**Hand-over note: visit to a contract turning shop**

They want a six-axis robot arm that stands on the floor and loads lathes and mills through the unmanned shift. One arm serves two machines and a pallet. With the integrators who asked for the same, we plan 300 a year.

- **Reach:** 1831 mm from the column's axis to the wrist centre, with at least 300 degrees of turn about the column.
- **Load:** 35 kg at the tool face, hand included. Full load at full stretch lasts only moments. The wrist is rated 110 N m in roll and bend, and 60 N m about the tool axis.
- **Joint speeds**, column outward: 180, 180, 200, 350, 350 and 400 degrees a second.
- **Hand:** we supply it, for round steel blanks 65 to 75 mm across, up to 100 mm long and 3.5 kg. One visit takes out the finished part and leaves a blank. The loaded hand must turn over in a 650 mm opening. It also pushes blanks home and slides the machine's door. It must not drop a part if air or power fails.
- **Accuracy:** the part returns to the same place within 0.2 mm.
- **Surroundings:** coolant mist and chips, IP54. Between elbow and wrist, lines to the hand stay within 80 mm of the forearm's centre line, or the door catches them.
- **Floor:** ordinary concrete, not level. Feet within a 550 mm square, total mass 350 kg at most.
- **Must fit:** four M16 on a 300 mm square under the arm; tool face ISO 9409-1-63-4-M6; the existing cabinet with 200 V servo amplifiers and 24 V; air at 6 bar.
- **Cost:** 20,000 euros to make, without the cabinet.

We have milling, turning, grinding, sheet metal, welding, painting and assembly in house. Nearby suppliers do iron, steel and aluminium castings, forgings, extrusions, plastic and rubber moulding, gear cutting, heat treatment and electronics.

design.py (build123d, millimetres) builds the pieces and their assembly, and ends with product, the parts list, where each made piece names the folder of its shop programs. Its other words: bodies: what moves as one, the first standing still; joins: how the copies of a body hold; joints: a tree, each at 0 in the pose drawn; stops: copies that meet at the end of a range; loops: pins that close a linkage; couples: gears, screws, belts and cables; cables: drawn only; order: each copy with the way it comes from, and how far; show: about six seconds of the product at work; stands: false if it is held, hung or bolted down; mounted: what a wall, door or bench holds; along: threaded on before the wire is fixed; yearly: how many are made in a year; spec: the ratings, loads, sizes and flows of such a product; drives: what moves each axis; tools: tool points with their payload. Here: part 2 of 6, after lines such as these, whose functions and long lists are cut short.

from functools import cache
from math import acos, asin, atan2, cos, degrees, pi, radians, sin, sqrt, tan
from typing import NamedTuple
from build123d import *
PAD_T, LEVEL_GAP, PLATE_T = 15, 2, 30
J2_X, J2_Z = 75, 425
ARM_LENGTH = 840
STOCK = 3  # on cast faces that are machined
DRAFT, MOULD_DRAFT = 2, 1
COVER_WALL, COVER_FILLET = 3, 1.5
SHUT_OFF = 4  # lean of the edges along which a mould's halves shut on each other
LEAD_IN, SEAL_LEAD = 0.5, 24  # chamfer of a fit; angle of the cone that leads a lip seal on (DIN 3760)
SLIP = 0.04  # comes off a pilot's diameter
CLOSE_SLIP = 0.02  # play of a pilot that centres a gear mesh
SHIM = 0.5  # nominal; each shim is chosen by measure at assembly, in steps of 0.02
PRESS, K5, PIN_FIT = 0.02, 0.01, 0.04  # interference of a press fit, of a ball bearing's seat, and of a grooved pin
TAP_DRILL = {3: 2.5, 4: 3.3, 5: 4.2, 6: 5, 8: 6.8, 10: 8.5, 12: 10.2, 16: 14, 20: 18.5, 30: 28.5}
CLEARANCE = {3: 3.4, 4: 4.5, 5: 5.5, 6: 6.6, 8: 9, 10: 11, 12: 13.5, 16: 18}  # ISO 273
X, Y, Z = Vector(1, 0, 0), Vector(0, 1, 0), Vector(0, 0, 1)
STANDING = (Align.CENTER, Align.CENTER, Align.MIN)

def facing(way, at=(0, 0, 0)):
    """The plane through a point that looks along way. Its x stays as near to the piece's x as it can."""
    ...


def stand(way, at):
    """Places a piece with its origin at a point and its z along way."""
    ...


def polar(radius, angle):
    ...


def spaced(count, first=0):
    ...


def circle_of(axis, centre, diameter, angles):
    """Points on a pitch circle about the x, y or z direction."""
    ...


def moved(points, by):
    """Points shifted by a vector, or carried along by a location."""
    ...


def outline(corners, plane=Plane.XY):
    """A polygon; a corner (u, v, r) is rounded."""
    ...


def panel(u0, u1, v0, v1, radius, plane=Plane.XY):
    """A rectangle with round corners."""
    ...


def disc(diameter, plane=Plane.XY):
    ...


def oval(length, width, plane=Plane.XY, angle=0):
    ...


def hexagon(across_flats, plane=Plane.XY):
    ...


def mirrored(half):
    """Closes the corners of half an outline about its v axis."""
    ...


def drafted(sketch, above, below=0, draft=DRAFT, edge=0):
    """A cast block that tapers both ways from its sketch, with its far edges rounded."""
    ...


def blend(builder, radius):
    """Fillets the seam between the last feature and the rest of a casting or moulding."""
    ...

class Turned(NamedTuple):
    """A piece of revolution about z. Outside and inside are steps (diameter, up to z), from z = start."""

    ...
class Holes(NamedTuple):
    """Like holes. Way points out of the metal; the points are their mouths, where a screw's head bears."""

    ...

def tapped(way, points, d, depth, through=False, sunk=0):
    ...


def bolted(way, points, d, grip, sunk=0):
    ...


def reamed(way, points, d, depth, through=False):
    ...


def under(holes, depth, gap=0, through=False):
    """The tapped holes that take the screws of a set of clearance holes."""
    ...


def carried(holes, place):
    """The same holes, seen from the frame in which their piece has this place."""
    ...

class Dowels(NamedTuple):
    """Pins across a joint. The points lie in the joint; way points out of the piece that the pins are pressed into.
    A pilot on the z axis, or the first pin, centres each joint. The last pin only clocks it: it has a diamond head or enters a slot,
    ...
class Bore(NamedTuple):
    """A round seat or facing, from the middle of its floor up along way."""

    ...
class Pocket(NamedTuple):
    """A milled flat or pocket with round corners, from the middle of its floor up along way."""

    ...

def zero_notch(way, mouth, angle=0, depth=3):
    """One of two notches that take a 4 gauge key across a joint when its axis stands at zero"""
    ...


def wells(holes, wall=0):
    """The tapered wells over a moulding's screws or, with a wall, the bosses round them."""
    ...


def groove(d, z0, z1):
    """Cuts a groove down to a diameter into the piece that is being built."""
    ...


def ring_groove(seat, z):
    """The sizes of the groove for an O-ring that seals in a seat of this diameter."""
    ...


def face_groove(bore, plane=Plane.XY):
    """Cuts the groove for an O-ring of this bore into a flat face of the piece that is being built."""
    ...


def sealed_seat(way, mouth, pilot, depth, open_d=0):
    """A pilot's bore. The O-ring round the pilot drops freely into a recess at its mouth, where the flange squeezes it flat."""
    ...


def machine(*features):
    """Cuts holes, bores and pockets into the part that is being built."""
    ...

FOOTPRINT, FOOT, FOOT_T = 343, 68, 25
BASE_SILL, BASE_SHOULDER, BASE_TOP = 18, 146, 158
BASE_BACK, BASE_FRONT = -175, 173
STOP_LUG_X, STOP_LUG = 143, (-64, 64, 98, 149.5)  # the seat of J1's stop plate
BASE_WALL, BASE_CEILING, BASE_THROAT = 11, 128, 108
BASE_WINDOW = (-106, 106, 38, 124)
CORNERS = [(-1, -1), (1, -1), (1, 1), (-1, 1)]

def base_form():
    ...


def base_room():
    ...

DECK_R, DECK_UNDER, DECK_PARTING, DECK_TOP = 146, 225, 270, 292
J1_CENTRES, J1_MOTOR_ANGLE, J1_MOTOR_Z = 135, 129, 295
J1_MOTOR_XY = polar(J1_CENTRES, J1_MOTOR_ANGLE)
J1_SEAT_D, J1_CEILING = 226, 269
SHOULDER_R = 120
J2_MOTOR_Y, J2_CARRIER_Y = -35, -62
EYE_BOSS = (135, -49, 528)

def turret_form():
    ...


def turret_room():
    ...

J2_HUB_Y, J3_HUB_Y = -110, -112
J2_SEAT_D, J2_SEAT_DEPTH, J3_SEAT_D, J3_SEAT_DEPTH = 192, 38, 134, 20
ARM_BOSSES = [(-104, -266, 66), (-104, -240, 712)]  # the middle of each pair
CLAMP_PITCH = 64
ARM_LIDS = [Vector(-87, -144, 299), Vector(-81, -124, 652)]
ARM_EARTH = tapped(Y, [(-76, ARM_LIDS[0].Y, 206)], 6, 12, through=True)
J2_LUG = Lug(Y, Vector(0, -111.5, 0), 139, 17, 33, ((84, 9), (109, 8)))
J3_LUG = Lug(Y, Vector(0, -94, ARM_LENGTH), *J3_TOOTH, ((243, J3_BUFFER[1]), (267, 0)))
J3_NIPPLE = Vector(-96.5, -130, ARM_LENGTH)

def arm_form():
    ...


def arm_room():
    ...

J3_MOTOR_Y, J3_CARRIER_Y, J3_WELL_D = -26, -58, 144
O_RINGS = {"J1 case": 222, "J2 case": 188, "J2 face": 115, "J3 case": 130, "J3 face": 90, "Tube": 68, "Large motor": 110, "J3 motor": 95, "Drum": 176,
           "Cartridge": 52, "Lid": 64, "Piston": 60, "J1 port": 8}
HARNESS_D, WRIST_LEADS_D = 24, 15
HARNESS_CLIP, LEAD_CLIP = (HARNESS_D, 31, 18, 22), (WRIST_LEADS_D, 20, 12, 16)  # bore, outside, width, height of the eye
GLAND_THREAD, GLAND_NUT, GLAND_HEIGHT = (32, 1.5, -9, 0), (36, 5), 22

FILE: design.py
def make_panel_nut(d, across_flats, height):
    with BuildPart() as nut:
        extrude(hexagon(across_flats) - disc(d), -height)
    return nut.part


@cache
def make_cable_clip(size):
    """A hinged, rubber-lined clip on an M6 stud."""
    bore, outside, width, height = size
    eye = facing(X, Z * height)
    with BuildPart() as clip:
        revolve(Turned(-9, [(6, 0), (10, height - outside / 2 + 1.5)]).section(), Axis.Z)
        extrude(disc(outside, eye) - disc(bore, eye), width / 2, both=True)
    return clip.part


# The clamps at both ends of J1's twist are of DIN 3015-1, size 4. Their halves stand apart, and squeeze a rubber sleeve onto the leads.
# A clamp's frame lies on its bracket, with x along the leads
J1_BUNDLE_D, BLOCK, BLOCK_BORE, BLOCK_GAP = 30, (30, 59, 42), 32, 1  # the block: along the leads, across them, high
BLOCK_EYE, BLOCK_COVER, BLOCK_SLEEVE = BLOCK[2] / 2, (BLOCK[0], 57, 3), (J1_BUNDLE_D, 33, BLOCK[0])
BLOCK_TOP = BLOCK[2] + BLOCK_COVER[2]
BLOCK_SCREWS = bolted(Z, [(0, y, BLOCK_TOP) for y in (-20, 20)], 6, BLOCK_TOP)
BLOCK_HALVES = [Location(), Pos(0, 0, BLOCK[2]) * Rot(X=180)]


@cache
def make_clamp_half():
    with BuildPart() as half:
        with BuildSketch():
            RectangleRounded(*BLOCK[:2], 2)
        extrude(amount=BLOCK_EYE - BLOCK_GAP / 2)
        extrude(disc(BLOCK_BORE, facing(X, Z * BLOCK_EYE)), BLOCK[0] / 2, both=True, mode=Mode.SUBTRACT)
        machine(BLOCK_SCREWS)
    return half.part


@cache
def make_clamp_plate():
    with BuildPart() as plate:
        with BuildSketch(Plane.XY.offset(BLOCK[2])):
            RectangleRounded(*BLOCK_COVER[:2], 2)
        extrude(amount=BLOCK_COVER[2])
        machine(BLOCK_SCREWS)
    return plate.part


def make_earth_nut():
    """ISO 7040 M6."""
    with BuildPart() as nut:
        extrude(hexagon(10), 7)
        revolve(outline([(3, 0), (5, 0), (5.8, 0.6), (5.8, 4.6), (4.7, 5.2), (4, 7), (3, 7)], Plane.XZ), Axis.Z, mode=Mode.INTERSECT)
    return nut.part


@cache
def make_socket(length, d):
    """A round connector on an M20 thread, with its plug."""
    with BuildPart() as socket:
        revolve(Turned(-8, [(20, 0), (d - 6, length - 18), (d, length - 4), (d - 8, length)], edge=1).section(), Axis.Z)
        extrude(hexagon(d), 6)
    return socket.part


@cache
def make_push_fitting(thread, tube):
    """A push-in fitting for an air tube."""
    with BuildPart() as fitting:
        revolve(Turned(-4, [(thread, 0), (tube + 3, 2 * tube + 4)], [(tube / 2, 4), (tube, 2 * tube + 4)], 0.3).section(), Axis.Z)
        extrude(hexagon(tube + 4) - disc(tube + 1), 5)
    return fitting.part


UNION_THREAD, UNION_NUT, UNION_END, UNION_STOP = (14, 1, -16, 0), (17, 4), 19, 2


def make_bulkhead_union():
    """A collet for an 8 tube at each end, 17 deep."""
    d, _, end, _ = UNION_THREAD
    with BuildPart() as union:
        revolve(Turned(-UNION_END, [(12, end), (d, -end), (12, UNION_END)], [(8, -UNION_STOP), (6, UNION_STOP), (8, UNION_END)], 0.3).section(), Axis.Z)
        extrude(hexagon(UNION_NUT[0]) - disc(d - 1), 5)
    return union.part


# ---------------------------------------------------------------- servomotors
class Motor(NamedTuple):
    """A servomotor with brake and encoder. The flange lies on z = 0, the shaft points to -z."""

    frame: float
    corner: float
    flange: float
    circle: float
    screw: int
    pilot: tuple  # diameter, length; so are the next four
    shaft: tuple
    stator: tuple
    brake: tuple
    encoder: tuple
    key: tuple  # DIN 6885: width, height over the shaft
    socket: tuple
    end_thread: int = 0
    shoulder: tuple = None  # of the shaft: diameter, and how far it stands out of the flange

    def holes(self):
        return bolted(Z, circle_of(Z, (0, 0, self.flange), self.circle, spaced(4, 45)), self.screw, self.flange)

    def shaft_hole(self):
        return tapped(-Z, [(0, 0, -self.shaft[1])], self.end_thread, 20)

    def power_plug(self):
        return Vector(self.brake[0] / 2 + self.socket[1], 0, self.stator[1] + self.brake[1] / 2)

    def encoder_plug(self):
        return Vector(self.encoder[0] / 2 + self.socket[1], 0, self.stator[1] + self.brake[1] + self.encoder[1] / 2)


LARGE_MOTOR = Motor(130, 38, 12, 145, 8, (110, 6), (24, 50), (72, 162), (126, 54), (86, 34), (8, 3), (30, 24), 8, (32, 7.5))
ELBOW_MOTOR = Motor(100, 29, 10, 115, 8, (95, 5), (19, 40), (54, 112), (96, 42), (76, 32), (6, 2.5), (24, 20), 6)
WRIST_MOTOR = Motor(58, 19, 5, 63, 4, (40, 2.5), (16, 20), (28, 96), (42, 38), (40, 26), None, (14, 8))
END_SHIELD = 14


@cache
def make_stator(motor):
    half, (bore, length) = motor.frame / 2, motor.stator
    flat, front, rear = half - motor.corner, (motor.shoulder or motor.shaft)[0] + 0.1, motor.shaft[0] + 0.1
    with BuildPart() as stator:
        extrude(panel(-half, half, -half, half, motor.frame / 8), motor.flange)
        extrude(outline(mirrored([(flat, -half), (half, -flat), (half, flat), (flat, half)]), Plane.XY.offset(motor.flange)), length - motor.flange)
        revolve(Turned(-motor.pilot[1], [(motor.pilot[0] - SLIP, 1)]).section(), Axis.Z)
        revolve(Turned(-motor.pilot[1], [(front, END_SHIELD), (bore, length - END_SHIELD), (rear, length)], edge=0).section(),
                Axis.Z, mode=Mode.SUBTRACT)
        machine(motor.holes())
    return stator.part


@cache
def make_rotor(motor):
    """Shaft with its key, magnets, brake disc and code disc."""
    (d, out), (bore, length) = motor.shaft, motor.stator
    tail = length + motor.brake[1]
    with BuildPart() as rotor:
        revolve(Turned(-out, [(d, END_SHIELD + 0.1), (bore - 1, length - END_SHIELD - 0.1), (d, length + 2), (0.7 * motor.brake[0], length + 7),
                              (d, tail + 3), (0.6 * motor.encoder[0], tail + 5)]).section(), Axis.Z)
        if motor.shoulder:
            revolve(Turned(-motor.shoulder[1], [(motor.shoulder[0], END_SHIELD + 1)]).section(), Axis.Z)
        if motor.key:
            extrude(oval(out / 2, motor.key[0], facing(X, (0, 0, 1 - 0.75 * out)), 90), d / 2 + motor.key[1])
            machine(motor.shaft_hole())
    return rotor.part


def make_brake(motor, *holes):
    """The spring-closed brake, with the keyed socket for motor and brake leads."""
    z, (d, length) = motor.stator[1], motor.brake
    with BuildPart() as brake:
        revolve(Turned(z, [(d, z + length)], [(0.7 * d + 2, z + 7.3), (motor.shaft[0] + 2, z + length)], 1).section(), Axis.Z)
        extrude(disc(motor.socket[0], facing(-X, motor.power_plug())), motor.socket[1] + 4)
        machine(*holes)
    return brake.part


@cache
def make_encoder(motor):
    z, (d, length) = motor.stator[1] + motor.brake[1], motor.encoder
    with BuildPart() as encoder:
        revolve(Turned(z, [(d, z + length)], [(d - 12, z + 8), (0, z + length)], 1.5).section(), Axis.Z)
        extrude(disc(0.7 * motor.socket[0], facing(-X, motor.encoder_plug())), motor.socket[1] + 4)
    return encoder.part


def motor_threads(motor, place):
    """The threads that a motor at that place needs."""
    return carried(under(motor.holes(), 2 * motor.screw + 1), place)


# ---------------------------------------------------------------- cycloidal reducers
class Reducer(NamedTuple):
    """A two-stage cycloidal reducer with its main bearings. The carrier's face lies on z = 0."""

    motor: Motor
    carrier: float
    pilot: float
    length: float
    case: tuple  # diameter, from z
    flange: tuple  # diameter, from z, to z
    case_bolts: tuple  # thread, pitch circle
    carrier_bolts: tuple
    gear: tuple  # diameter, from z, z of the motor shaft's end, to z
    ratio: float
    face_ring: float  # bore of the O-ring in the carrier's face
    ring_z: float  # place of the O-ring on the case

    def case_holes(self):
        return bolted(-Z, circle_of(Z, (0, 0, self.flange[1]), self.case_bolts[1], spaced(16, 11.25)), self.case_bolts[0],
                      self.flange[2] - self.flange[1])

    def carrier_holes(self, grip, sunk=0):
        angles = [a + step for a in spaced(4) for step in (-22, 0, 22)]
        return bolted(-Z, circle_of(Z, (0, 0, -grip), self.carrier_bolts[1], angles), self.carrier_bolts[0], grip, sunk)

    def carrier_threads(self):
        return under(self.carrier_holes(0), 18)

    def case_dowel(self):
        """It stands in the case."""
        return Dowels(Z, circle_of(Z, Z * self.flange[2], self.case_bolts[1], [270]), 8, 20, 10, diamond=True)

    def carrier_dowel(self):
        """It stands in the carrier."""
        return Dowels(-Z, circle_of(Z, (0, 0, 0), self.carrier_bolts[1], [45]), self.carrier_bolts[0], 20, 10, diamond=True)

    def gear_hole(self):
        return bolted(Z, [(0, 0, self.gear[3])], self.motor.end_thread, self.gear[3] - self.gear[2])

    def disc_room(self):
        return self.carrier - 18, self.case[1] + 20, self.length - 16

    def grease_ways(self):
        """From the end cover into that room, and from its other end along the input gear to the motor's side."""
        d, z0, z1 = self.disc_room()
        inlets, outlets = spaced(2, 45), spaced(2, 135)
        return [Holes(Z, circle_of(Z, Z * self.length, d - 2, inlets), 6, self.length - z1 + 3),
                *[Holes(Vector(polar(1, a)), circle_of(Z, Z * (z0 + 4), d + 2, [a]), 6, (d - self.gear[0]) / 2) for a in outlets],
                Holes(-Z, circle_of(Z, (0, 0, 0), self.gear[0] + 4, outlets), 8, z0 + 8)]


J2_REDUCER = Reducer(LARGE_MOTOR, 160, 156, 80, (J2_SEAT_D, 11), (232, 26, 48), (10, 212), (10, 134), (41, -19, 23, 62), 156,
                     O_RINGS["J2 face"], 54)
J3_REDUCER = Reducer(ELBOW_MOTOR, 112, 100, 70, (J3_SEAT_D, 7), (166, 34, 54), (8, 150), (8, 78), (33, -24, 8, 48), 141,
                     O_RINGS["J3 face"], 60)
END_COVER = 3


def main_bearings(radius, z0, z1):
    """The line between a reducer's carrier and case, with the two angular-contact races."""
    return [(radius, z0), (radius - 5, z0 + 5), (radius - 5, z1 - 5), (radius, z1)]


def make_reducer_case(unit, zero_hole):
    """The toothed case. Its end cover steadies the input gear, and lets the grease through."""
    r, (d, z0), (flange, z1, z2) = unit.carrier / 2 + 0.1, unit.case, unit.flange
    outside = Turned(z0, [(d - 2, z1), (flange, z2), (d - CLOSE_SLIP, unit.length)])
    hub, gear_end, lid = unit.gear[0] / 2, unit.gear[3] + 1, unit.length - END_COVER
    cover = [(r, lid), (hub, lid), (hub, gear_end), (hub / 2, gear_end), (hub / 2, lid), (0, lid), (0, unit.length)]
    with BuildPart() as case:
        revolve(outline([(r, z0), *main_bearings(r, z0 + 8, unit.length - 8), *cover, *outside.side(outside.outside, 1)[::-1]], Plane.XZ), Axis.Z)
        groove(*ring_groove(d, unit.ring_z))
        machine(unit.case_holes(), unit.case_dowel().tight(), zero_hole,
                Holes(Z, circle_of(Z, Z * unit.length, 0.7 * unit.carrier, spaced(6)), 24, END_COVER))
    return case.part


def make_reducer_carrier(unit):
    r, pilot, bore, end = unit.carrier / 2 - 0.1, (unit.pilot - CLOSE_SLIP) / 2, unit.gear[0] / 2 + 0.5, unit.length - END_COVER - 1
    with BuildPart() as carrier:
        revolve(outline([(bore, 0), (pilot - LEAD_IN, 0), (pilot, LEAD_IN), (pilot, unit.case[1]), (r, unit.case[1]),
                         *main_bearings(r, unit.case[1] + 8, unit.length - 8), (r, end), (bore, end)], Plane.XZ), Axis.Z)
        face_groove(unit.face_ring)
        groove(*unit.disc_room())
        machine(unit.carrier_threads(), unit.carrier_dowel().tight(), *unit.grease_ways())
    return carrier.part


def keyway(bore, key, z0, z1):
    """Cuts a DIN 6885 keyway toward +x into the hub that is being built."""
    reach = bore / 2 + key[1] + 0.2
    extrude(outline([(0, -key[0] / 2), (reach, -key[0] / 2), (reach, key[0] / 2), (0, key[0] / 2)], Plane.XY.offset(z0)), z1 - z0, mode=Mode.SUBTRACT)


def make_input_gear(unit):
    d, z0, floor, z1 = unit.gear
    with BuildPart() as gear:
        revolve(Turned(z0, [(d, z1)], [(unit.motor.shaft[0], floor), (0, z1)]).section(), Axis.Z)
        keyway(unit.motor.shaft[0], unit.motor.key, z0, floor)
        machine(unit.gear_hole())
    return gear.part


# ---------------------------------------------------------------- spur gears
class Gear(NamedTuple):
    module: float
    teeth: int
    width: float
    backlash: float = 0.04

    @property
    def tip(self):
        return self.module * (self.teeth + 2)


PRESSURE_ANGLE = 20


def toothed(gear):
    """The outline of an involute gear, with a tooth on +x."""
    pitch, pressure = gear.module * gear.teeth / 2, radians(PRESSURE_ANGLE)
    base, root, tip = pitch * cos(pressure), pitch - 1.25 * gear.module, gear.tip / 2
    foot = max(base, root)

    def flank(radius, side, turn):
        roll = acos(base / max(radius, base))
        half = (pi * gear.module / 2 - gear.backlash) / (2 * pitch) + tan(pressure) - pressure - tan(roll) + roll
        return polar(radius, turn + side * degrees(half))

    edges = []
    for turn in spaced(gear.teeth):
        for side in (-1, 1):
            edges.append(Edge.make_three_point_arc(*[flank(r, side, turn) for r in (foot, (foot + tip) / 2, tip)]))
            if foot > root:
                edges.append(Edge.make_line(flank(root, side, turn), flank(foot, side, turn)))
        edges.append(Edge.make_line(flank(tip, -1, turn), flank(tip, 1, turn)))
        edges.append(Edge.make_line(flank(root, 1, turn), flank(root, -1, turn + 360 / gear.teeth)))
    with BuildSketch() as sketch:
        add(Face(Wire(edges)))
    return sketch.sketch


# ================================================================ shims and buffers
def make_shim(bore, outside, *holes):
    with BuildPart() as shim:
        extrude(disc(outside) - disc(bore), SHIM)
        machine(*[Holes(Z, [(p.X, p.Y, SHIM) for p in passing.points], CLEARANCE[passing.d], SHIM) for passing in holes])
    return shim.part


BUFFER_THREAD, BUFFER_RELIEF = (8, 1.25, -10, -2.5), (6.2, -2.5, 0)


def buffer_blank(size):
    return Turned(BUFFER_THREAD[2], [(BUFFER_THREAD[0], 0), size])


@cache
def make_buffer(size):
    with BuildPart() as buffer:
        revolve(buffer_blank(size).section(), Axis.Z)
        groove(*BUFFER_RELIEF)
    return buffer.part


# ================================================================ floor plate and base
PLATE, PLATE_BEVEL, PAD = (420, 450), 1, 80
LEVELLERS = [(sx * 183, sy * 198, 0) for sx, sy in CORNERS]
LEVELLER_LENGTH, BASE_BOLT_SQUARE = 104, 300
LEVELLER = Turned(0, [(30, 62), (27.5, LEVELLER_LENGTH)], [(17, LEVELLER_LENGTH)])
LEVELLER_FLATS = [Pocket(Z, (0, side * 20, LEVELLER_LENGTH - 12), 44, 16, 12, 7) for side in (-1, 1)]
LEVELLER_THREADS = tapped(Z, LEVELLERS, 30, PLATE_T, through=True)
LEVELLER_FOOT = -PLATE_T - LEVEL_GAP
ANCHORS = bolted(Z, moved(LEVELLERS, Z * (LEVELLER_FOOT + LEVELLER_LENGTH)), 16, LEVELLER_LENGTH)
# Each pad is fixed to the floor first, by two of the site's ISO 10642 M10 screws in bonded sleeve anchors. The M16 bolt then draws
# the leveller down on it, and ends 2 above the floor. It is of class 8.8 and is tightened to 170 N m, which gives 65 kN: the pad's thread
# strips at 160 kN, and the leveller's foot dents it at 130. J2's peak torque lifts a pad with 7.5 kN, about 5 kN on each anchor
PAD_THREAD = tapped(Z, [(0, 0, PAD_T)], 16, PAD_T, through=True)
PAD_FIXINGS, PAD_COUNTERSINK = bolted(Z, [(-23, 14, PAD_T), (14, -23, PAD_T)], 10, PAD_T), 22.4
BASE_BOLTS = bolted(Z, [(sx * BASE_BOLT_SQUARE / 2, sy * BASE_BOLT_SQUARE / 2, FOOT_T) for sx, sy in CORNERS], 16, FOOT_T, sunk=14)
M16_WASHER = (17, 30, 3)
BASE_DOWELS = Dowels(Z, [(128, side * 128, 0) for side in (-1, 1)], 10, 24, 12)
PLATE_CUTS = [LEVELLER_THREADS, under(BASE_BOLTS, PLATE_T, through=True), BASE_DOWELS.tight(through=PLATE_T)]


@cache
def make_floor_pad():
    with BuildPart() as pad:
        extrude(panel(-PAD / 2, PAD / 2, -PAD / 2, PAD / 2, 4), PAD_T)
        machine(PAD_THREAD)
        with Locations(*PAD_FIXINGS.points):
            CounterSinkHole(CLEARANCE[PAD_FIXINGS.d] / 2, PAD_COUNTERSINK / 2, counter_sink_angle=90)
    return pad.part


def floor_plate_outline():
    return panel(-PLATE[0] / 2, PLATE[0] / 2, -PLATE[1] / 2, PLATE[1] / 2, 22)


def make_floor_plate():
    with BuildPart() as plate:
        extrude(floor_plate_outline(), -PLATE_T)
        chamfer(plate.edges().filter_by(Plane.XY), PLATE_BEVEL)
        machine(*PLATE_CUTS)
    return plate.part


@cache
def make_leveller():
    with BuildPart() as sleeve:
        revolve(LEVELLER.section(), Axis.Z)
        machine(*LEVELLER_FLATS)
    return sleeve.part


# The connector plate's frame: z out of the base's rear, x crosswise, y up.
GASKET_T, PANEL_T, PANEL = 1.5, 4, (244, 112)
PANEL_PLACE = Location(Plane((BASE_BACK - GASKET_T - PANEL_T, 0, 82), x_dir=-Y, z_dir=-X))
PANEL_SCREWS = bolted(Z, [(sx * 114, y, 0) for sx in (-1, 1) for y in (-44, 0, 44)] + [(0, sy * 50, 0) for sy in (-1, 1)], 5, PANEL_T)
MAIN_PLUG, MAIN_CUTOUT = Vector(15, 0, 0), (82, 35)  # heavy connector, size 16B
MAIN_HOUSING, MAIN_HOOD_TOP = (-46, 46, -21, 21, 5), 108
MAIN_GLANDS = [MAIN_PLUG + X * side * 21 for side in (-1, 1)]
BATTERY_BOX, BATTERY_CUTOUT = Vector(-75, 0, 0), (59, 59)
MAIN_PLUG_SCREWS = bolted(Z, [(sx * 51.5, sy * 16, 4) for sx, sy in CORNERS], 4, 4)
BATTERY_SCREWS = bolted(Z, [(0, sy * 37, 4) for sy in (-1, 1)], 4, 4)
BATTERY_LID_SCREW = bolted(Z, [(0, 0, 29)], 4, 5)
BATTERY_CELLS = [(sx * 13.6, sy * 13.6, -26) for sx, sy in CORNERS]  # IEC R14, 26.2 x 50
USER_SOCKET = tapped(Z, [(89, 12, 0)], 20, PANEL_T, through=True)
AIR_INLET = Holes(Z, [(46, 32, 0)], UNION_THREAD[0] + 0.5, PANEL_T)
EARTH_STUD = tapped(Z, [(72, -34, 0)], 6, PANEL_T, through=True)
EARTH_LUG = (6.4, 14, 2)  # the eye without its crimp barrel
EARTH_INSIDE = stand(-Z, Vector(EARTH_STUD.points[0]) - Z * PANEL_T)
PANEL_THREADS = [carried(under(MAIN_PLUG_SCREWS, PANEL_T, through=True), Pos(MAIN_PLUG)),
                 carried(under(BATTERY_SCREWS, PANEL_T, through=True), Pos(BATTERY_BOX)),
                 USER_SOCKET, EARTH_STUD]


def make_connector_plate():
    with BuildPart() as plate:
        with BuildSketch():
            RectangleRounded(*PANEL, 14)
            for at, size in ((MAIN_PLUG, MAIN_CUTOUT), (BATTERY_BOX, BATTERY_CUTOUT)):
                with Locations(at):
                    RectangleRounded(*size, 4, mode=Mode.SUBTRACT)
        extrude(amount=-PANEL_T)
        machine(PANEL_SCREWS, AIR_INLET, *PANEL_THREADS)
    return plate.part


def make_connector_gasket():
    with BuildPart() as gasket:
        with BuildSketch():
            RectangleRounded(*PANEL, 14)
            RectangleRounded(BASE_WINDOW[1] - BASE_WINDOW[0], BASE_WINDOW[3] - BASE_WINDOW[2], 8, mode=Mode.SUBTRACT)
        extrude(amount=-GASKET_T)
        machine(PANEL_SCREWS)
    return gasket.part


def make_main_connector():
    """A heavy rectangular connector: bulkhead housing, insert and hood."""
    with BuildPart() as connector:
        extrude(panel(-56.5, 56.5, -21.5, 21.5, 4), 4)
        extrude(panel(-40, 40, -17, 17, 4), -14)
        extrude(panel(*MAIN_HOUSING), 44)
        add(drafted(panel(-47, 47, -22, 22, 6, Plane.XY.offset(44)), MAIN_HOOD_TOP - 44, edge=4))
        machine(MAIN_PLUG_SCREWS)
    return connector.part


@cache
def make_connector_gland():
    with BuildPart() as gland:
        extrude(hexagon(30, Plane.XY.offset(MAIN_HOOD_TOP)), 10)
        revolve(Turned(MAIN_HOOD_TOP + 10, [(29, MAIN_HOOD_TOP + 24)], edge=3).section(), Axis.Z)
    return gland.part


@cache
def make_connector_latch():
    with BuildPart() as latch:
        extrude(panel(26, 47.5, -25, 25, 5, Plane.XY.offset(18)), 22)
        extrude(panel(*MAIN_HOUSING), 44, mode=Mode.SUBTRACT)
    return latch.part


def make_battery_box():
    with BuildPart() as box:
        extrude(panel(-32, 32, -43, 43, 6), 4)
        extrude(panel(-29, 29, -29, 29, 5), 28, both=True)
        with Locations(*BATTERY_CELLS):
            Cylinder(13.3, 54, align=STANDING, mode=Mode.SUBTRACT)
        extrude(panel(-30, 30, -30, 30, 1, Plane.XY.offset(24)), 4, mode=Mode.SUBTRACT)
        machine(BATTERY_SCREWS, under(BATTERY_LID_SCREW, 9))
    return box.part


def make_battery_lid():
    with BuildPart() as lid:
        add(drafted(panel(-29, 29, -29, 29, 5, Plane.XY.offset(24)), 5, edge=2))
        machine(BATTERY_LID_SCREW)
    return lid.part


# ================================================================ J1
J1_CARRIER_D, J1_CARRIER_Z, J1_CARRIER_TOP = 190, 154, 232
J1_CASE = Turned(BASE_TOP + 2, [(260, 190), (280, DECK_UNDER), (J1_SEAT_D - CLOSE_SLIP, 243)], edge=1)  # the pilot guides the turret before its seal meets the tube
J1_RATIO = 36.75
J1_RACES, J1_INPUT_Z, J1_RING_Z = (168, 222), 212, 228
J1_CARRIER_HEADS, J1_CASE_HEADS, J1_BOLT_GROUPS = 214, 272, (38, 74, 195, 277)
J1_CARRIER_BOLTS = bolted(Z, circle_of(Z, Z * J1_CARRIER_HEADS, 145, spaced(9)), 12, J1_CARRIER_HEADS - J1_CARRIER_Z, sunk=18)
J1_CASE_BOLTS = bolted(Z, circle_of(Z, Z * J1_CASE_HEADS, 254, [a + step for a in J1_BOLT_GROUPS for step in (-10, 0, 10)]), 10,
                       J1_CASE_HEADS - DECK_UNDER, sunk=27)
J1_CASE_THREADS = under(J1_CASE_BOLTS, 21)
BEARING_6816, J1_SEAL, J1_SEAL_Z = (80, 100, 10), (68, 85, 8), J1_CEILING + 18.5
# In place of ground teeth, these are hobbed from tempered steel and hardened on the flanks alone, which leaves the wheel round and flat.
# The pair has 0.2 of backlash, and 500 MPa on its flanks at the motor's rated torque
CENTRE_GEAR, J1_PINION, CENTRE_GEAR_Z = Gear(2, 108, 14, 0.1), Gear(2, 27, 18, 0.1), 246
CENTRE_GEAR_BLANK = Turned(0, [(CENTRE_GEAR.tip, CENTRE_GEAR.width), (86, 23), (80 + PRESS, 33)], [(90, 4), (71, 33)], 0.3)
CENTRE_GEAR_SCREWS = bolted(Z, circle_of(Z, (0, 0, CENTRE_GEAR.width), 108, spaced(6)), 6, CENTRE_GEAR.width)
# The pinion slides over the motor's key by hand, and stands 0.5 proud of the shaft. Its end screw clamps it on the shaft's shoulder with 20 kN,
# so that friction holds 40 N m and the key takes no reversals. A thick washer of tempered steel carries that force across the bore
J1_PINION_LENGTH, J1_PINION_WASHER = 43, (9, 32, 6)
PINION_WASHER = Turned(0, [J1_PINION_WASHER[1:]], [J1_PINION_WASHER[::2]], 0.3)
PINION_WELL_Z, PINION_SCREW_RECESS = 232, (20, 3)  # the floor under the pinion, and the room in it for the screw's head
J1_PINION_Z = -LARGE_MOTOR.shoulder[1] - J1_PINION_LENGTH
J1_PINION_BLANK = Turned(0, [(J1_PINION.tip, J1_PINION.width), (42, J1_PINION_LENGTH)], [(LARGE_MOTOR.shaft[0] + CLOSE_SLIP, J1_PINION_LENGTH)])
TUBE_BORE, TUBE_TOP, LINER_BORE = 62, 139, 56
CABLE_TUBE = Turned(-5, [(100, 0), (68, TUBE_TOP)], [(TUBE_BORE, TUBE_TOP)], cones=((TUBE_TOP, 2),))
# An acetal bush keeps the leads off the tube's hardened rim
TUBE_BUSH = Turned(-16, [(TUBE_BORE + 0.1, 0), (66, 6)], [(LINER_BORE, 6)], bells=((-16, 2), (6, 4)))
CABLE_TUBE_SCREWS = bolted(-Z, circle_of(Z, (0, 0, -5), 86, spaced(4, 180)), 5, 5)
# The base's bracket hangs under the tube's flange on three of its screws. It holds the lower clamp of J1's twist, tilted toward the rear
# window, at the foot of a wide bend that runs into the axis
BASE_BRACKET_T, BASE_BRACKET_Z = 5, J1_CARRIER_Z + CABLE_TUBE.start
BASE_BRACKET_BACK, BASE_BRACKET_LEG, BASE_BRACKET_HEAD = -10, 30, (32, 60, 8)
BASE_BRACKET_SCREWS = bolted(-Z, moved(CABLE_TUBE_SCREWS.points[1:], Z * (J1_CARRIER_Z - BASE_BRACKET_T)), CABLE_TUBE_SCREWS.d, BASE_BRACKET_T)

TWIST_BEND, TWIST_BEND_Z, BASE_CLAMP_TILT = 100, 140, 50
BASE_CLAMP = (Pos(-TWIST_BEND, 0, TWIST_BEND_Z) * Rot(Y=BASE_CLAMP_TILT)
              * Location(Plane((TWIST_BEND + BLOCK_EYE, 0, -BLOCK[0] / 2), x_dir=Z, z_dir=-X)))
BASE_BRACKET_TOE = (BLOCK_EYE - BASE_CLAMP.position.X) / sin(radians(BASE_CLAMP_TILT))  # from the leg's knee to the clamp's middle
BASE_BRACKET_KNEE = (BASE_CLAMP * Pos(X=BASE_BRACKET_TOE)).position.Z
BASE_BRACKET_HOLES = [BASE_BRACKET_SCREWS, carried(under(BLOCK_SCREWS, BASE_BRACKET_T, through=True), BASE_CLAMP)]

J1_MOTOR = Pos(*J1_MOTOR_XY, J1_MOTOR_Z) * Rot(Z=J1_MOTOR_ANGLE + 180)
J1_ROTOR = J1_MOTOR * Rot(Z=180 / J1_PINION.teeth)
J1_WHEEL = Pos(0, 0, CENTRE_GEAR_Z) * Rot(Z=J1_MOTOR_ANGLE)
J1_PINION_SCREW = bolted(-Z, [(0, 0, J1_PINION_Z - J1_PINION_WASHER[2])], LARGE_MOTOR.end_thread, J1_PINION_WASHER[2])
# The stop block meets the finger of a plate of soft steel, which stands free between two slots. It bears J1's peak torque, 16 kN. An overrun
# at full speed, 1.3 kJ, bends it by 35 degrees at 45 to 65 kN, which is 23 kN on a screw; the plate is then unscrewed from the front
STOP_PLATE_PLACE, STOP_PLATE_T = stand(X, (STOP_LUG_X, 0, 0)), BASE_FRONT - STOP_LUG_X
STOP_PLATE, STOP_FINGER, STOP_SLOT = (58, 101, 149), (25, 187), (20, 116)  # half width, from z, to z; width, top; width, root
STOP_PLATE_SCREWS = bolted(Z, [(sx * 45, 125 + sy * 11, 18) for sx, sy in CORNERS], 12, 18, sunk=STOP_PLATE_T - 18)
STOP_PLATE_CUTS = [STOP_PLATE_SCREWS,
                   Pocket(Z, (0, STOP_FINGER[1], STOP_PLATE_T / 2), 50, 22, STOP_PLATE_T / 2, 10),  # the conduit passes over this step
                   *[Pocket(Z, (side * (STOP_FINGER[0] + width) / 2, root + 30, -0.5), width, 60, STOP_PLATE_T + 0.5, STOP_SLOT[0] / 2)
                     for side in (-1, 1) for width, root in ((58, STOP_PLATE[2]), STOP_SLOT)]]
# Fresh grease enters low through the base, rises through the carrier into the room of the cycloid discs, leaves that on the far side and
# comes out at the plugs in the turret's deck
J1_DISC_ROOM, J1_WAYS_D = (J1_CARRIER_D - 18, 178, 212), 170
J1_PORT = Vector(*polar(J1_WAYS_D / 2, 298), J1_CARRIER_Z)
J1_NIPPLE = tapped(-Y, [(J1_PORT.X, -127, 138)], 6, 8)
J1_CARRIER_WAYS = [Holes(-Z, [J1_PORT], 5, 28), Holes(Z, circle_of(Z, Z * J1_CARRIER_TOP, J1_WAYS_D, (100, 140)), 5, 24)]
J1_INLET = Holes(-Y, J1_NIPPLE.points, TAP_DRILL[6], 55, through=False)
BASE_JIG_HOLES = [Holes(Z, [J1_PORT], 4, 16, through=False), carried(under(STOP_PLATE_SCREWS, 25), STOP_PLATE_PLACE)]
J1_CARRIER_DOWEL = Dowels(-Z, circle_of(Z, Z * J1_CARRIER_Z, 145, [180]), 10, 20, 10, diamond=True)
J1_CASE_DOWEL = Dowels(Z, circle_of(Z, Z * DECK_UNDER, 254, [330]), 10, 20, 10, diamond=True)
J1_ZERO = zero_notch(Y, (0, J1_CASE.outside[0][0] / 2, BASE_TOP - 3), 90)
BASE_PIN_HOLES = Holes(Z, [(sx * 118, sy * 160, FOOT_T + 2) for sx, sy in CORNERS], 6, FOOT_T + 2 + STOCK)
BASE_CUTS = [
    *[Pocket(-Z, (sx * 138, sy * 138, 0), 100, 100, STOCK, 26) for sx, sy in CORNERS],
    Bore(Z, (0, 0, BASE_TOP), 276, STOCK, BASE_THROAT),
    Bore(Z, (0, 0, J1_CARRIER_Z), J1_CARRIER_D, BASE_TOP - J1_CARRIER_Z, BASE_THROAT, fit=True),
    under(J1_CARRIER_BOLTS, J1_CARRIER_Z - BASE_CEILING, through=True),
    BASE_BOLTS,
    *BASE_DOWELS.slotted(),
    J1_CARRIER_DOWEL.loose(),
    Pocket(Z, (STOP_LUG_X + 12, 0, STOP_LUG[2] - 1), 24, 160, STOP_LUG[3] - STOP_LUG[2] + 1),
    Bore(-Y, J1_NIPPLE.points[0], 14, 6),
    J1_NIPPLE,
    J1_ZERO,
    Pocket(-X, (BASE_BACK, 0, 85), 290, 160, STOCK, 26),
    carried(under(PANEL_SCREWS, 8, gap=GASKET_T), PANEL_PLACE),
]


def make_base():
    with BuildPart() as base:
        add(base_form())
        add(base_room(), mode=Mode.SUBTRACT)
        machine(*BASE_CUTS, BASE_PIN_HOLES, J1_INLET, *BASE_JIG_HOLES)
    return base.part


J1_TUBE_THREADS = carried(under(CABLE_TUBE_SCREWS, 13), Pos(0, 0, J1_CARRIER_Z))
J1_SLEEVE_THREADS = under(CENTRE_GEAR_SCREWS, 10, through=True)


def make_j1_carrier():
    r = (J1_CARRIER_D - CLOSE_SLIP) / 2
    with BuildPart() as carrier:
        revolve(outline([(34.05, J1_CARRIER_Z), (r - LEAD_IN, J1_CARRIER_Z), (r, J1_CARRIER_Z + LEAD_IN),
                         *main_bearings(r, *J1_RACES), (r, J1_CARRIER_TOP),
                         (50, J1_CARRIER_TOP), (50, J1_INPUT_Z), (46, J1_INPUT_Z), (46, J1_INPUT_Z - 2), (34.05, J1_INPUT_Z - 2)], Plane.XZ), Axis.Z)
        groove(*J1_DISC_ROOM)
        face_groove(O_RINGS["J1 port"], facing(Z, J1_PORT))
        machine(J1_CARRIER_BOLTS, J1_TUBE_THREADS, J1_CARRIER_DOWEL.tight(), *J1_CARRIER_WAYS, *sealed_seat(-Z, Z * J1_CARRIER_Z, J1_SEAL[0], 6))
    return carrier.part


def stop_plate_outline():
    half, bottom, _ = STOP_PLATE
    return panel(-half, half, bottom, STOP_FINGER[1], 12)


def make_stop_plate():
    with BuildPart() as plate:
        extrude(stop_plate_outline(), STOP_PLATE_T)
        machine(*STOP_PLATE_CUTS)
    return plate.part


def make_j1_case():
    r = J1_CARRIER_D / 2 + 0.1
    with BuildPart() as case:
        revolve(outline([(r, J1_CASE.start), *main_bearings(r, *J1_RACES), (r, J1_CASE.outside[-1][1]), *J1_CASE.side(J1_CASE.outside, 1)[::-1]],
                        Plane.XZ), Axis.Z)
        groove(*ring_groove(J1_SEAT_D, J1_RING_Z))
        machine(J1_CASE_THREADS, J1_CASE_DOWEL.tight(), J1_ZERO._replace(at=J1_ZERO.at + Z * 8))
    return case.part


def make_j1_input_sleeve():
    with BuildPart() as sleeve:
        revolve(Turned(-34, [(80, -24), (86, -23), (98, -10), (122, 0), (90 - SLIP, 3)], [(71, 3)]).section(), Axis.Z)
        machine(J1_SLEEVE_THREADS)
    return sleeve.part


def make_cable_tube():
    with BuildPart() as tube:
        revolve(CABLE_TUBE.section(), Axis.Z)
        machine(CABLE_TUBE_SCREWS)
    return tube.part


def make_tube_bush():
    with BuildPart() as bush:
        revolve(TUBE_BUSH.section(), Axis.Z)
    return bush.part


def base_bracket_foot():
    """A half ring, with a relief on each side of the leg."""
    t, d = BASE_BRACKET_T, CABLE_TUBE.outside[0][0]
    with BuildSketch() as sketch:
        Circle(d / 2)
        Circle(TUBE_BORE / 2, mode=Mode.SUBTRACT)
        with Locations((BASE_BRACKET_BACK, 0)):
            Rectangle(d, d, align=(Align.MAX, Align.CENTER), mode=Mode.SUBTRACT)
        fillet(sketch.vertices().group_by(Axis.X)[0], t / 2)
        with Locations(*[(BLOCK_EYE + t, side * (BASE_BRACKET_LEG + t) / 2) for side in (-1, 1)]):
            SlotOverall(3 * t, t, mode=Mode.SUBTRACT)
    return sketch.sketch


def make_base_bracket():
    t, x, top = BASE_BRACKET_T, BLOCK_EYE, BASE_BRACKET_Z
    toe = [(p.X, p.Z) for p in moved([(0, 0, 0), (0, 0, -t)], BASE_CLAMP)]
    leg = [(x + 3 * t, top), (x, top, 2 * t), (x, BASE_BRACKET_KNEE, t), *toe,
           (x + t, BASE_BRACKET_KNEE - t * tan(radians(BASE_CLAMP_TILT / 2)), 2 * t), (x + t, top - t, t), (x + 3 * t, top - t)]
    with BuildPart() as bracket:
        with BuildSketch(Plane.XY.offset(top)):
            add(base_bracket_foot())
            Rectangle(2 * (x + 2 * t), BASE_BRACKET_LEG, mode=Mode.SUBTRACT)
        extrude(amount=-t)
        extrude(outline(leg, Plane.XZ), BASE_BRACKET_LEG / 2, both=True)
        with BuildSketch(Plane(BASE_CLAMP)):
            RectangleRounded(*BASE_BRACKET_HEAD)
        extrude(amount=-t)
        machine(*BASE_BRACKET_HOLES)
    return bracket.part


def make_centre_gear():
    with BuildPart() as gear:
        extrude(toothed(CENTRE_GEAR), CENTRE_GEAR.width)
        extrude(disc(100), CENTRE_GEAR.width, mode=Mode.SUBTRACT)
        revolve(CENTRE_GEAR_BLANK._replace(outside=[(120, CENTRE_GEAR.width), *CENTRE_GEAR_BLANK.outside[1:]]).section(), Axis.Z)
        machine(CENTRE_GEAR_SCREWS)
    return gear.part


def make_j1_pinion():
    with BuildPart() as pinion:
        revolve(J1_PINION_BLANK.section(), Axis.Z)
        extrude(disc(J1_PINION.tip + 2) - toothed(J1_PINION), J1_PINION.width, mode=Mode.SUBTRACT)
        keyway(LARGE_MOTOR.shaft[0], LARGE_MOTOR.key, 0, J1_PINION_LENGTH)
    return pinion.part


def make_pinion_washer():
    with BuildPart() as washer:
        revolve(PINION_WASHER.section(), Axis.Z)
    return washer.part


# ================================================================ turret and J2
J2_MOTOR = stand(Y, (J2_X, J2_MOTOR_Y, J2_Z)) * Rot(Z=90)
J2_CARRIER = stand(-Y, (J2_X, J2_CARRIER_Y, J2_Z)) * Rot(Z=-90)
J2_CASE = stand(-Y, (0, J2_CARRIER_Y, 0))
# Close counterbores leave a wall round the recess of the motor's O-ring
J2_CARRIER_BOLTS = carried(J2_REDUCER.carrier_holes(16, sunk=23), J2_CARRIER)._replace(sunk_d=17)
J2_DOWEL = J2_REDUCER.carrier_dowel()
# With J2 at zero, a gauge pin goes through the turret's wall into the flange of the reducer's case
J2_ZERO = reamed(Y, circle_of(Y, Y * (J2_CARRIER_Y - J2_REDUCER.flange[1]), J2_REDUCER.case_bolts[1], [45]), 8, 10)
STOP_BLOCK, STOP_BLOCK_PLACE = (52, 20, 63), Pos(-169, 0, DECK_UNDER)
STOP_FOOT = (62, 35)  # reach toward the far side, thickness
STOP_BLOCK_SCREWS = bolted(-Z, [(x, y, -22) for x in (-14, 14) for y in (22, 46)], 12, 22, sunk=STOP_FOOT[1] - 22)
STOP_BLOCK_DOWELS = Dowels(Z, [(x, 2, 0) for x in (-14, 14)], 10, 20, 10)
STOP_BLOCK_CUTS = [Pocket(-Z, (0, STOP_BLOCK[1] / 2 + 32, -STOP_FOOT[1]), 80, 64, STOP_BLOCK[2] - STOP_FOOT[1]), STOP_BLOCK_SCREWS,
                   STOP_BLOCK_DOWELS.tight(), Holes(-Y, [(x, -STOP_BLOCK[1] / 2, z) for x, z in ((-16, -17), (0, -30), (0, -41), (0, -52))], 5, 6)]
# The arm is slung folded back, from the two eyebolts and a third that is screwed in for the lift.
EYE_THREADS = tapped(Z, [(-186, 44, DECK_TOP + 4), EYE_BOSS, (-186, -38, DECK_TOP + 4)], 10, 19)
HANGER, HANGER_T, HANGER_PLACE = (80, -34, 8), 6, stand(-Y, (42, -147, 236))
HANGER_SCREWS = bolted(Z, [(x, 0, HANGER_T) for x in (-18, 18)], 6, HANGER_T)
HANGER_CLAMP = Pos(0, -22, HANGER_T) * Rot(Z=180)
J1_GREASE = tapped(Z, [(*polar(92, a), DECK_TOP) for a in (68, 182)], 6, DECK_TOP - J1_CEILING, through=True)
J2_OUTLET = tapped(X, [(J2_X + SHOULDER_R + 1, -53, J2_Z - 12.5)], 8, 11)  # between two of the carrier's bolts
# The turret's bracket stands in a recess over the J2 motor. It holds the upper clamp of J1's twist, which leans forward so that the leads bow
# away from that motor, and the clip for the conduit's end. Its x and y are the turret's x and z
TURRET_BRACKET_T, TURRET_BRACKET_Y, TWIST_LEAN, CONDUIT_LEAN = 6, -27, 8, 16
TURRET_BRACKET_PLACE, TURRET_CLAMP_Z = stand(-Y, Y * TURRET_BRACKET_Y), 557
TURRET_BRACKET_FOOT, TURRET_BRACKET_WIDTH, TURRET_BRACKET_HEAD = Vector(66, 504), 60, (-102, 8, 42)  # the head: from x, to x, high
TURRET_BRACKET_SCREWS = bolted(-Z, [TURRET_BRACKET_FOOT + (x, 14) for x in (-16, 16)], 6, TURRET_BRACKET_T)
TURRET_CLAMP = stand(Y, (-12, TURRET_BRACKET_Y, TURRET_CLAMP_Z)) * Rot(Z=TWIST_LEAN - 90)
TURRET_CLIP = stand(Y, (-88, TURRET_BRACKET_Y, TURRET_CLAMP_Z - 8)) * Rot(Z=90 - CONDUIT_LEAN)
TURRET_BRACKET_THREADS = carried(tapped(Y, [*moved(BLOCK_SCREWS.points, TURRET_CLAMP * Pos(0, 0, -BLOCK_TOP)), TURRET_CLIP.position], BLOCK_SCREWS.d,
                                        TURRET_BRACKET_T, through=True), TURRET_BRACKET_PLACE.inverse())
TURRET_CUTS = [
    Bore(-Z, (0, 0, DECK_UNDER), 340, STOCK, J1_SEAT_D - 4 * STOCK),
    Bore(-Z, (*J1_MOTOR_XY, DECK_UNDER), 104, STOCK),
    Pocket(-Z, (-170, 18, DECK_UNDER), 90, 116, STOCK, 26),
    Bore(-Z, (0, 0, J1_CEILING), J1_SEAT_D - 8, 6, 66),
    Bore(-Z, (0, 0, J1_CEILING), J1_SEAT_D, J1_CEILING - DECK_UNDER, J1_SEAT_D - 8, fit=True),
    Bore(-Z, (0, 0, J1_CEILING + 10.5), BEARING_6816[1], 10.5, 66, fit=True),  # the bearing floats by 0.5
    Bore(-Z, (0, 0, J1_SEAL_Z), *J1_SEAL[1:], 66, fit=True),
    Bore(-Z, (0, 0, DECK_TOP + 2), 72, 7, 60),
    carried(under(STOP_BLOCK_SCREWS, 26), STOP_BLOCK_PLACE),
    *STOP_BLOCK_DOWELS.slotted(STOP_BLOCK_PLACE),
    Pocket(Z, J1_MOTOR.position, 148, 148, STOCK, 11, J1_MOTOR_ANGLE),
    *sealed_seat(Z, J1_MOTOR.position, LARGE_MOTOR.pilot[0], 7),
    Bore(Z, (*J1_MOTOR_XY, PINION_WELL_Z), 66, J1_MOTOR_Z - 7 - PINION_WELL_Z),
    Holes(Z, [(*J1_MOTOR_XY, PINION_WELL_Z)], *PINION_SCREW_RECESS, "flat", through=False),
    Pocket(Z, (*polar(153, J1_BOLT_GROUPS[-1]), J1_CASE_HEADS), 48, 78, 21, 11, J1_BOLT_GROUPS[-1]),
    Bore(Z, EYE_BOSS, 50, 18),
    J1_CASE_BOLTS,
    J1_CASE_DOWEL.loose(),
    Pocket(Y, J2_MOTOR.position, 138, 138, 10),
    sealed_seat(Y, J2_MOTOR.position, LARGE_MOTOR.pilot[0], 7, 104)[0],
    motor_threads(LARGE_MOTOR, J2_MOTOR),
    J2_CARRIER_BOLTS,
    Pocket(Y, *moved([TURRET_BRACKET_FOOT + (0, 27.5, TURRET_BRACKET_T)], TURRET_BRACKET_PLACE), TURRET_BRACKET_WIDTH + 0.6, 56, 5, 7),
    carried(under(TURRET_BRACKET_SCREWS, 12), TURRET_BRACKET_PLACE),
    Bore(-Y, (J2_X, J2_CARRIER_Y - 4, J2_Z), 180, 6, 104),
    Bore(-Y, J2_CARRIER.position, J2_REDUCER.pilot, 4, 104, fit=True),
    carried(J2_DOWEL.loose(), J2_CARRIER),
    reamed(-Y, moved(J2_ZERO.points, Vector(J2_X, 20, J2_Z)), J2_ZERO.d, 40, through=True),
    Bore(-Y, J2_MOTOR.position - Y, LARGE_MOTOR.pilot[0], J2_MOTOR_Y - J2_CARRIER_Y - 1, 104),  # the motor's seat, in line with the reducer's
    Pocket(-Y, HANGER_PLACE.position + Z * 10, 100, 70, STOCK + 1),
    carried(under(HANGER_SCREWS, 12), HANGER_PLACE),
]
TURRET_JIG_HOLES = [motor_threads(LARGE_MOTOR, J1_MOTOR), EYE_THREADS, J2_OUTLET, Holes(X, J2_OUTLET.points, TAP_DRILL[8], 70)]


def make_turret():
    with BuildPart() as turret:
        add(turret_form())
        add(turret_room(), mode=Mode.SUBTRACT)
        machine(*TURRET_CUTS, *TURRET_JIG_HOLES, J1_GREASE)
    return turret.part


def make_turret_bracket():
    (x, z, _), half, (rear, front, height) = TURRET_BRACKET_FOOT, TURRET_BRACKET_WIDTH / 2, TURRET_BRACKET_HEAD
    low, top = TURRET_CLAMP_Z - height / 2, TURRET_CLAMP_Z + height / 2
    with BuildPart() as bracket:
        extrude(outline([(x - half, z, 8), (x + half, z, 8), (x + half, low, 20), (x - 6, top, 20), (rear, top, 10), (rear, low, 10),
                         (front, low, 10), (x - half, low + 10, 5)]), TURRET_BRACKET_T)
        machine(TURRET_BRACKET_SCREWS, TURRET_BRACKET_THREADS)
    return bracket.part


HOOD_ROWS = [(511, -200, 28, 44), (540, -178, 36, 46), (562, -150, 52, 42), (574, -122, 78, 28)]  # z, rear, near side, corner
HOOD_FRONT, HOOD_FAR, HOOD_SKIRT = -6, 184, 100
HOOD_SCREWS = bolted(Z, circle_of(Z, (0, 0, LARGE_MOTOR.stator[1] + LARGE_MOTOR.brake[1] + 4), 106, (-105, 180, 105)), 5, 4, sunk=62)
HOOD_WELLS = carried(HOOD_SCREWS, J1_MOTOR)


def hood_shell(wall):
    sections = [panel(rear + 1.3 * wall, HOOD_FRONT - wall - 3 * k * (k + 1) / 2, near + 1.2 * wall, HOOD_FAR - wall - 2 * k * (k + 1), corner - wall,
                      Plane.XY.offset(z - wall * k / 3)) for k, (z, rear, near, corner) in enumerate(HOOD_ROWS)]
    with BuildPart() as shell:
        loft(sections)
        add(drafted(sections[0], 0, HOOD_SKIRT, draft=-DRAFT))
    return shell.part


def hood_cutaway():
    """All that lies under the hood's rim, but for its skirt."""
    rim, rear = HOOD_ROWS[0][:2]
    skirt = [(rear + 12, rim), (-128, rim + 2 - HOOD_SKIRT, 12), (-70, rim + 2 - HOOD_SKIRT, 12), (HOOD_FRONT - 12, rim)]
    with BuildPart() as cutaway:
        extrude(disc(700, Plane.XY.offset(rim)), -HOOD_SKIRT)
        extrude(outline(skirt, Plane.XZ.offset(-HOOD_FAR)), 60, both=True, mode=Mode.SUBTRACT)
    return cutaway.part


def make_j1_motor_hood():
    """A roof over the J1 motor's encoder and plugs, with a skirt on the far side."""
    with BuildPart() as hood:
        add(hood_shell(0))
        with BuildPart(mode=Mode.SUBTRACT) as room:
            add(hood_shell(COVER_WALL))
            for boss in wells(HOOD_WELLS, 2.5):
                add(boss, mode=Mode.SUBTRACT)
                blend(room, COVER_FILLET)
        add(hood_cutaway(), mode=Mode.SUBTRACT)
        add(wells(HOOD_WELLS), mode=Mode.SUBTRACT)
        machine(HOOD_WELLS._replace(sunk=0))
    return hood.part


def stop_block_outline():
    length, width, height = STOP_BLOCK
    return outline(mirrored([(length / 2, 0), (length / 2, -height, 8)]), Plane.XZ.offset(width / 2))


def make_stop_block():
    with BuildPart() as block:
        extrude(stop_block_outline(), STOP_BLOCK[1] / 2 + STOP_FOOT[0], Y)
        machine(*STOP_BLOCK_CUTS)
    return block.part


CONDUIT_D, CLAMP_EYE, CLAMP_EAR, GROMMET_HOLE = 22, Vector(0, 18, 22), Vector(0, 27, 38), 36
CLAMP_SCREWS = bolted(Z, [(x, 0, 6) for x in (-CLAMP_PITCH / 2, CLAMP_PITCH / 2)], 6, 6)
# A boot shuts the conduit's upturned end round its lead and tube
CONDUIT_END = -11
CONDUIT_BOOT = Turned(-23, [(17, CONDUIT_END - 2), (HARNESS_CLIP[0], 14)], [(14, CONDUIT_END), (CONDUIT_D, 14)], 0)
HANGER_THREADS = carried(under(CLAMP_SCREWS, HANGER_T, through=True), HANGER_CLAMP)


def make_conduit_hanger():
    with BuildPart() as hanger:
        extrude(panel(-HANGER[0] / 2, HANGER[0] / 2, *HANGER[1:], 6), HANGER_T)
        machine(HANGER_SCREWS, HANGER_THREADS)
    return hanger.part


def make_conduit_boot():
    with BuildPart() as boot:
        revolve(CONDUIT_BOOT.section(), Axis.Z)
    return boot.part


@cache
def make_conduit_clamp():
    eye, ear = facing(X, CLAMP_EYE), facing(X, CLAMP_EAR)
    with BuildPart() as clamp:
        extrude(oval(CLAMP_PITCH + 18, 20), 6)
        extrude(outline([(-10, 0), (20, 0), (28, 14), (2, 26), (-10, 6)], Plane.YZ), 14, both=True)
        extrude(disc(CONDUIT_D + 10, eye), 16, both=True)
        extrude(disc(CONDUIT_D + 12, eye.offset(-14)), 4)  # tie band
        extrude(oval(24, 13, ear, 60) - disc(5, ear.shift_origin(CLAMP_EAR + (0, 3, 5))), 4, both=True)  # the catch's ear
        extrude(disc(CONDUIT_D + 2, eye), 16, both=True, mode=Mode.SUBTRACT)
        machine(CLAMP_SCREWS)
    return clamp.part


# ================================================================ lower arm
J3_CASE = stand(-Y, (0, J3_CARRIER_Y, ARM_LENGTH))
LID, LID_CORNER, LID_T = (96, 142), 18, 2
LID_MOUTH = Holes(Z, [(0, -34, LID_T)], GLAND_THREAD[0] + 0.5, LID_T)
LID_SCREWS = bolted(Z, [(sx * 40, sy * 52, LID_T) for sx, sy in CORNERS], 5, LID_T)
LID_PLACES = [stand(Y, at) * Rot(Z=turn) for at, turn in zip(ARM_LIDS, (180, 0))]
LOWER_GLAND = LID_PLACES[0] * LID_MOUTH.seats()[0]
# The elbow sweeps close over the upper window. There the harness rises in one flat bend under a cowl, which is bedded in sealant and
# clamps it against the arm in a rubber sleeve. The mouth's x lies along the harness, at the end of the bend
COWL_BEND, COWL_SLEEVE, COWL_SQUEEZE = 70, (HARNESS_D, 28, 10), 0.3
COWL_ARCH = COWL_SLEEVE[1] / 2 - COWL_SQUEEZE
COWL_MOUTH = Pos(35, -10, COWL_ARCH) * Rot(Z=20)
COWL_SCREWS = bolted(Z, moved(LID_SCREWS.points, Z * (COVER_WALL - LID_T)), LID_SCREWS.d, COVER_WALL)
ARM_CLAMPS = [stand(-Y, (x - 12, y, z)) * Rot(Z=90) for x, y, z in ARM_BOSSES]
# The grease inlets of J2 and J3 open behind the reducers' end covers. The outlets lie on the motors' sides, in turret and elbow
ARM_GREASE = tapped(-X, [(-119.5, -145, 0), J3_NIPPLE], 6, 8)
ARM_CUTS = [
    Bore(Y, (0, J2_HUB_Y, 0), 238, STOCK, J2_SEAT_D - 4 * STOCK),
    Bore(Y, (0, J3_HUB_Y, ARM_LENGTH), 169, STOCK, J3_SEAT_D - 4 * STOCK),
    Bore(Y, (0, J2_HUB_Y - J2_SEAT_DEPTH + 4, 0), J2_SEAT_D, J2_SEAT_DEPTH - 4, J2_SEAT_D - 16, fit=True),
    Bore(Y, (0, J3_HUB_Y - J3_SEAT_DEPTH + 3, ARM_LENGTH), J3_SEAT_D, J3_SEAT_DEPTH - 3, J3_SEAT_D - 16, fit=True),
    carried(J2_REDUCER.case_dowel().loose(), J2_CASE),
    carried(J3_REDUCER.case_dowel().loose(), J3_CASE),
    *[Pocket(Y, at, 112, 158, STOCK, 26) for at in ARM_LIDS],
    Bore(Y, ARM_EARTH.points[0], 26, STOCK),
    Bore(Y, J3_LUG.top(), 64, STOCK),
]
# Four of the clamps' threads are drilled on through the arm: they hold it on the mill's plate, and drain it
ARM_DRAINS = [Holes(way, [(x + side * 12, y + rise, z + CLAMP_PITCH / 2) for x, y, z in ARM_BOSSES for side in (-1, 1)], 5, 64)
              for way, rise in ((Y, 122), (-Y, 0))]
J2_BUFFER_SEATS = [J2_LUG.seat(n) for n in (0, 1)]
ARM_JIG_HOLES = [
    carried(under(J2_REDUCER.case_holes(), 21), J2_CASE),
    carried(under(J3_REDUCER.case_holes(), 18), J3_CASE),
    *J2_BUFFER_SEATS,
    J3_LUG.seat(0),
    ARM_EARTH,
    *[carried(under(LID_SCREWS, 17, through=True), place) for place in LID_PLACES],
    tapped(-Y, [(x + sx * 12, y, z + sz * CLAMP_PITCH / 2) for x, y, z in ARM_BOSSES for sx, sz in CORNERS], 6, 12),
    ARM_GREASE,
    Holes(ARM_GREASE.way, ARM_GREASE.points, 3, 36),
]


def make_lower_arm():
    with BuildPart() as arm:
        add(arm_form())
        add(arm_room(), mode=Mode.SUBTRACT)
        machine(*ARM_CUTS, *ARM_JIG_HOLES, *ARM_DRAINS)
    return arm.part


def make_arm_lid():
    with BuildPart() as lid:
        with BuildSketch():
            RectangleRounded(*LID, LID_CORNER)
        extrude(amount=LID_T)
        machine(LID_SCREWS, LID_MOUTH)
    return lid.part


def cowl_hood(radius):
    """An arch that follows the harness's bend: the cowl's outside, or the room under it."""
    with BuildSketch(Plane.YZ) as arch:
        with BuildLine():
            crown = CenterArc((0, 0), radius, 3, 174)
            Polyline(crown @ 1, (-radius - 1, -19), (radius + 1, -19), crown @ 0)
        make_face()
    with BuildPart() as hood:
        revolve(COWL_MOUTH * arch.sketch, Axis((0, 0, -COWL_BEND), -Y).located(COWL_MOUTH), 60)
        extrude(COWL_MOUTH * arch.sketch, 30)
    return hood.part


def cowl_shell():
    plan = panel(-LID[0] / 2, LID[0] / 2, -LID[1] / 2, LID[1] / 2, LID_CORNER)
    with BuildPart() as shell:
        add(cowl_hood(COWL_ARCH + COVER_WALL))
        extrude(disc(2 * LID[1], Plane.XY.offset(COVER_WALL)), -COWL_BEND)
        blend(shell, COVER_FILLET)
        add(drafted(plan, 40, draft=SHUT_OFF), mode=Mode.INTERSECT)
    return shell.part


def make_harness_cowl():
    with BuildPart() as cowl:
        add(cowl_shell())
        add(cowl_hood(COWL_ARCH), mode=Mode.SUBTRACT)
        machine(COWL_SCREWS)
    return cowl.part
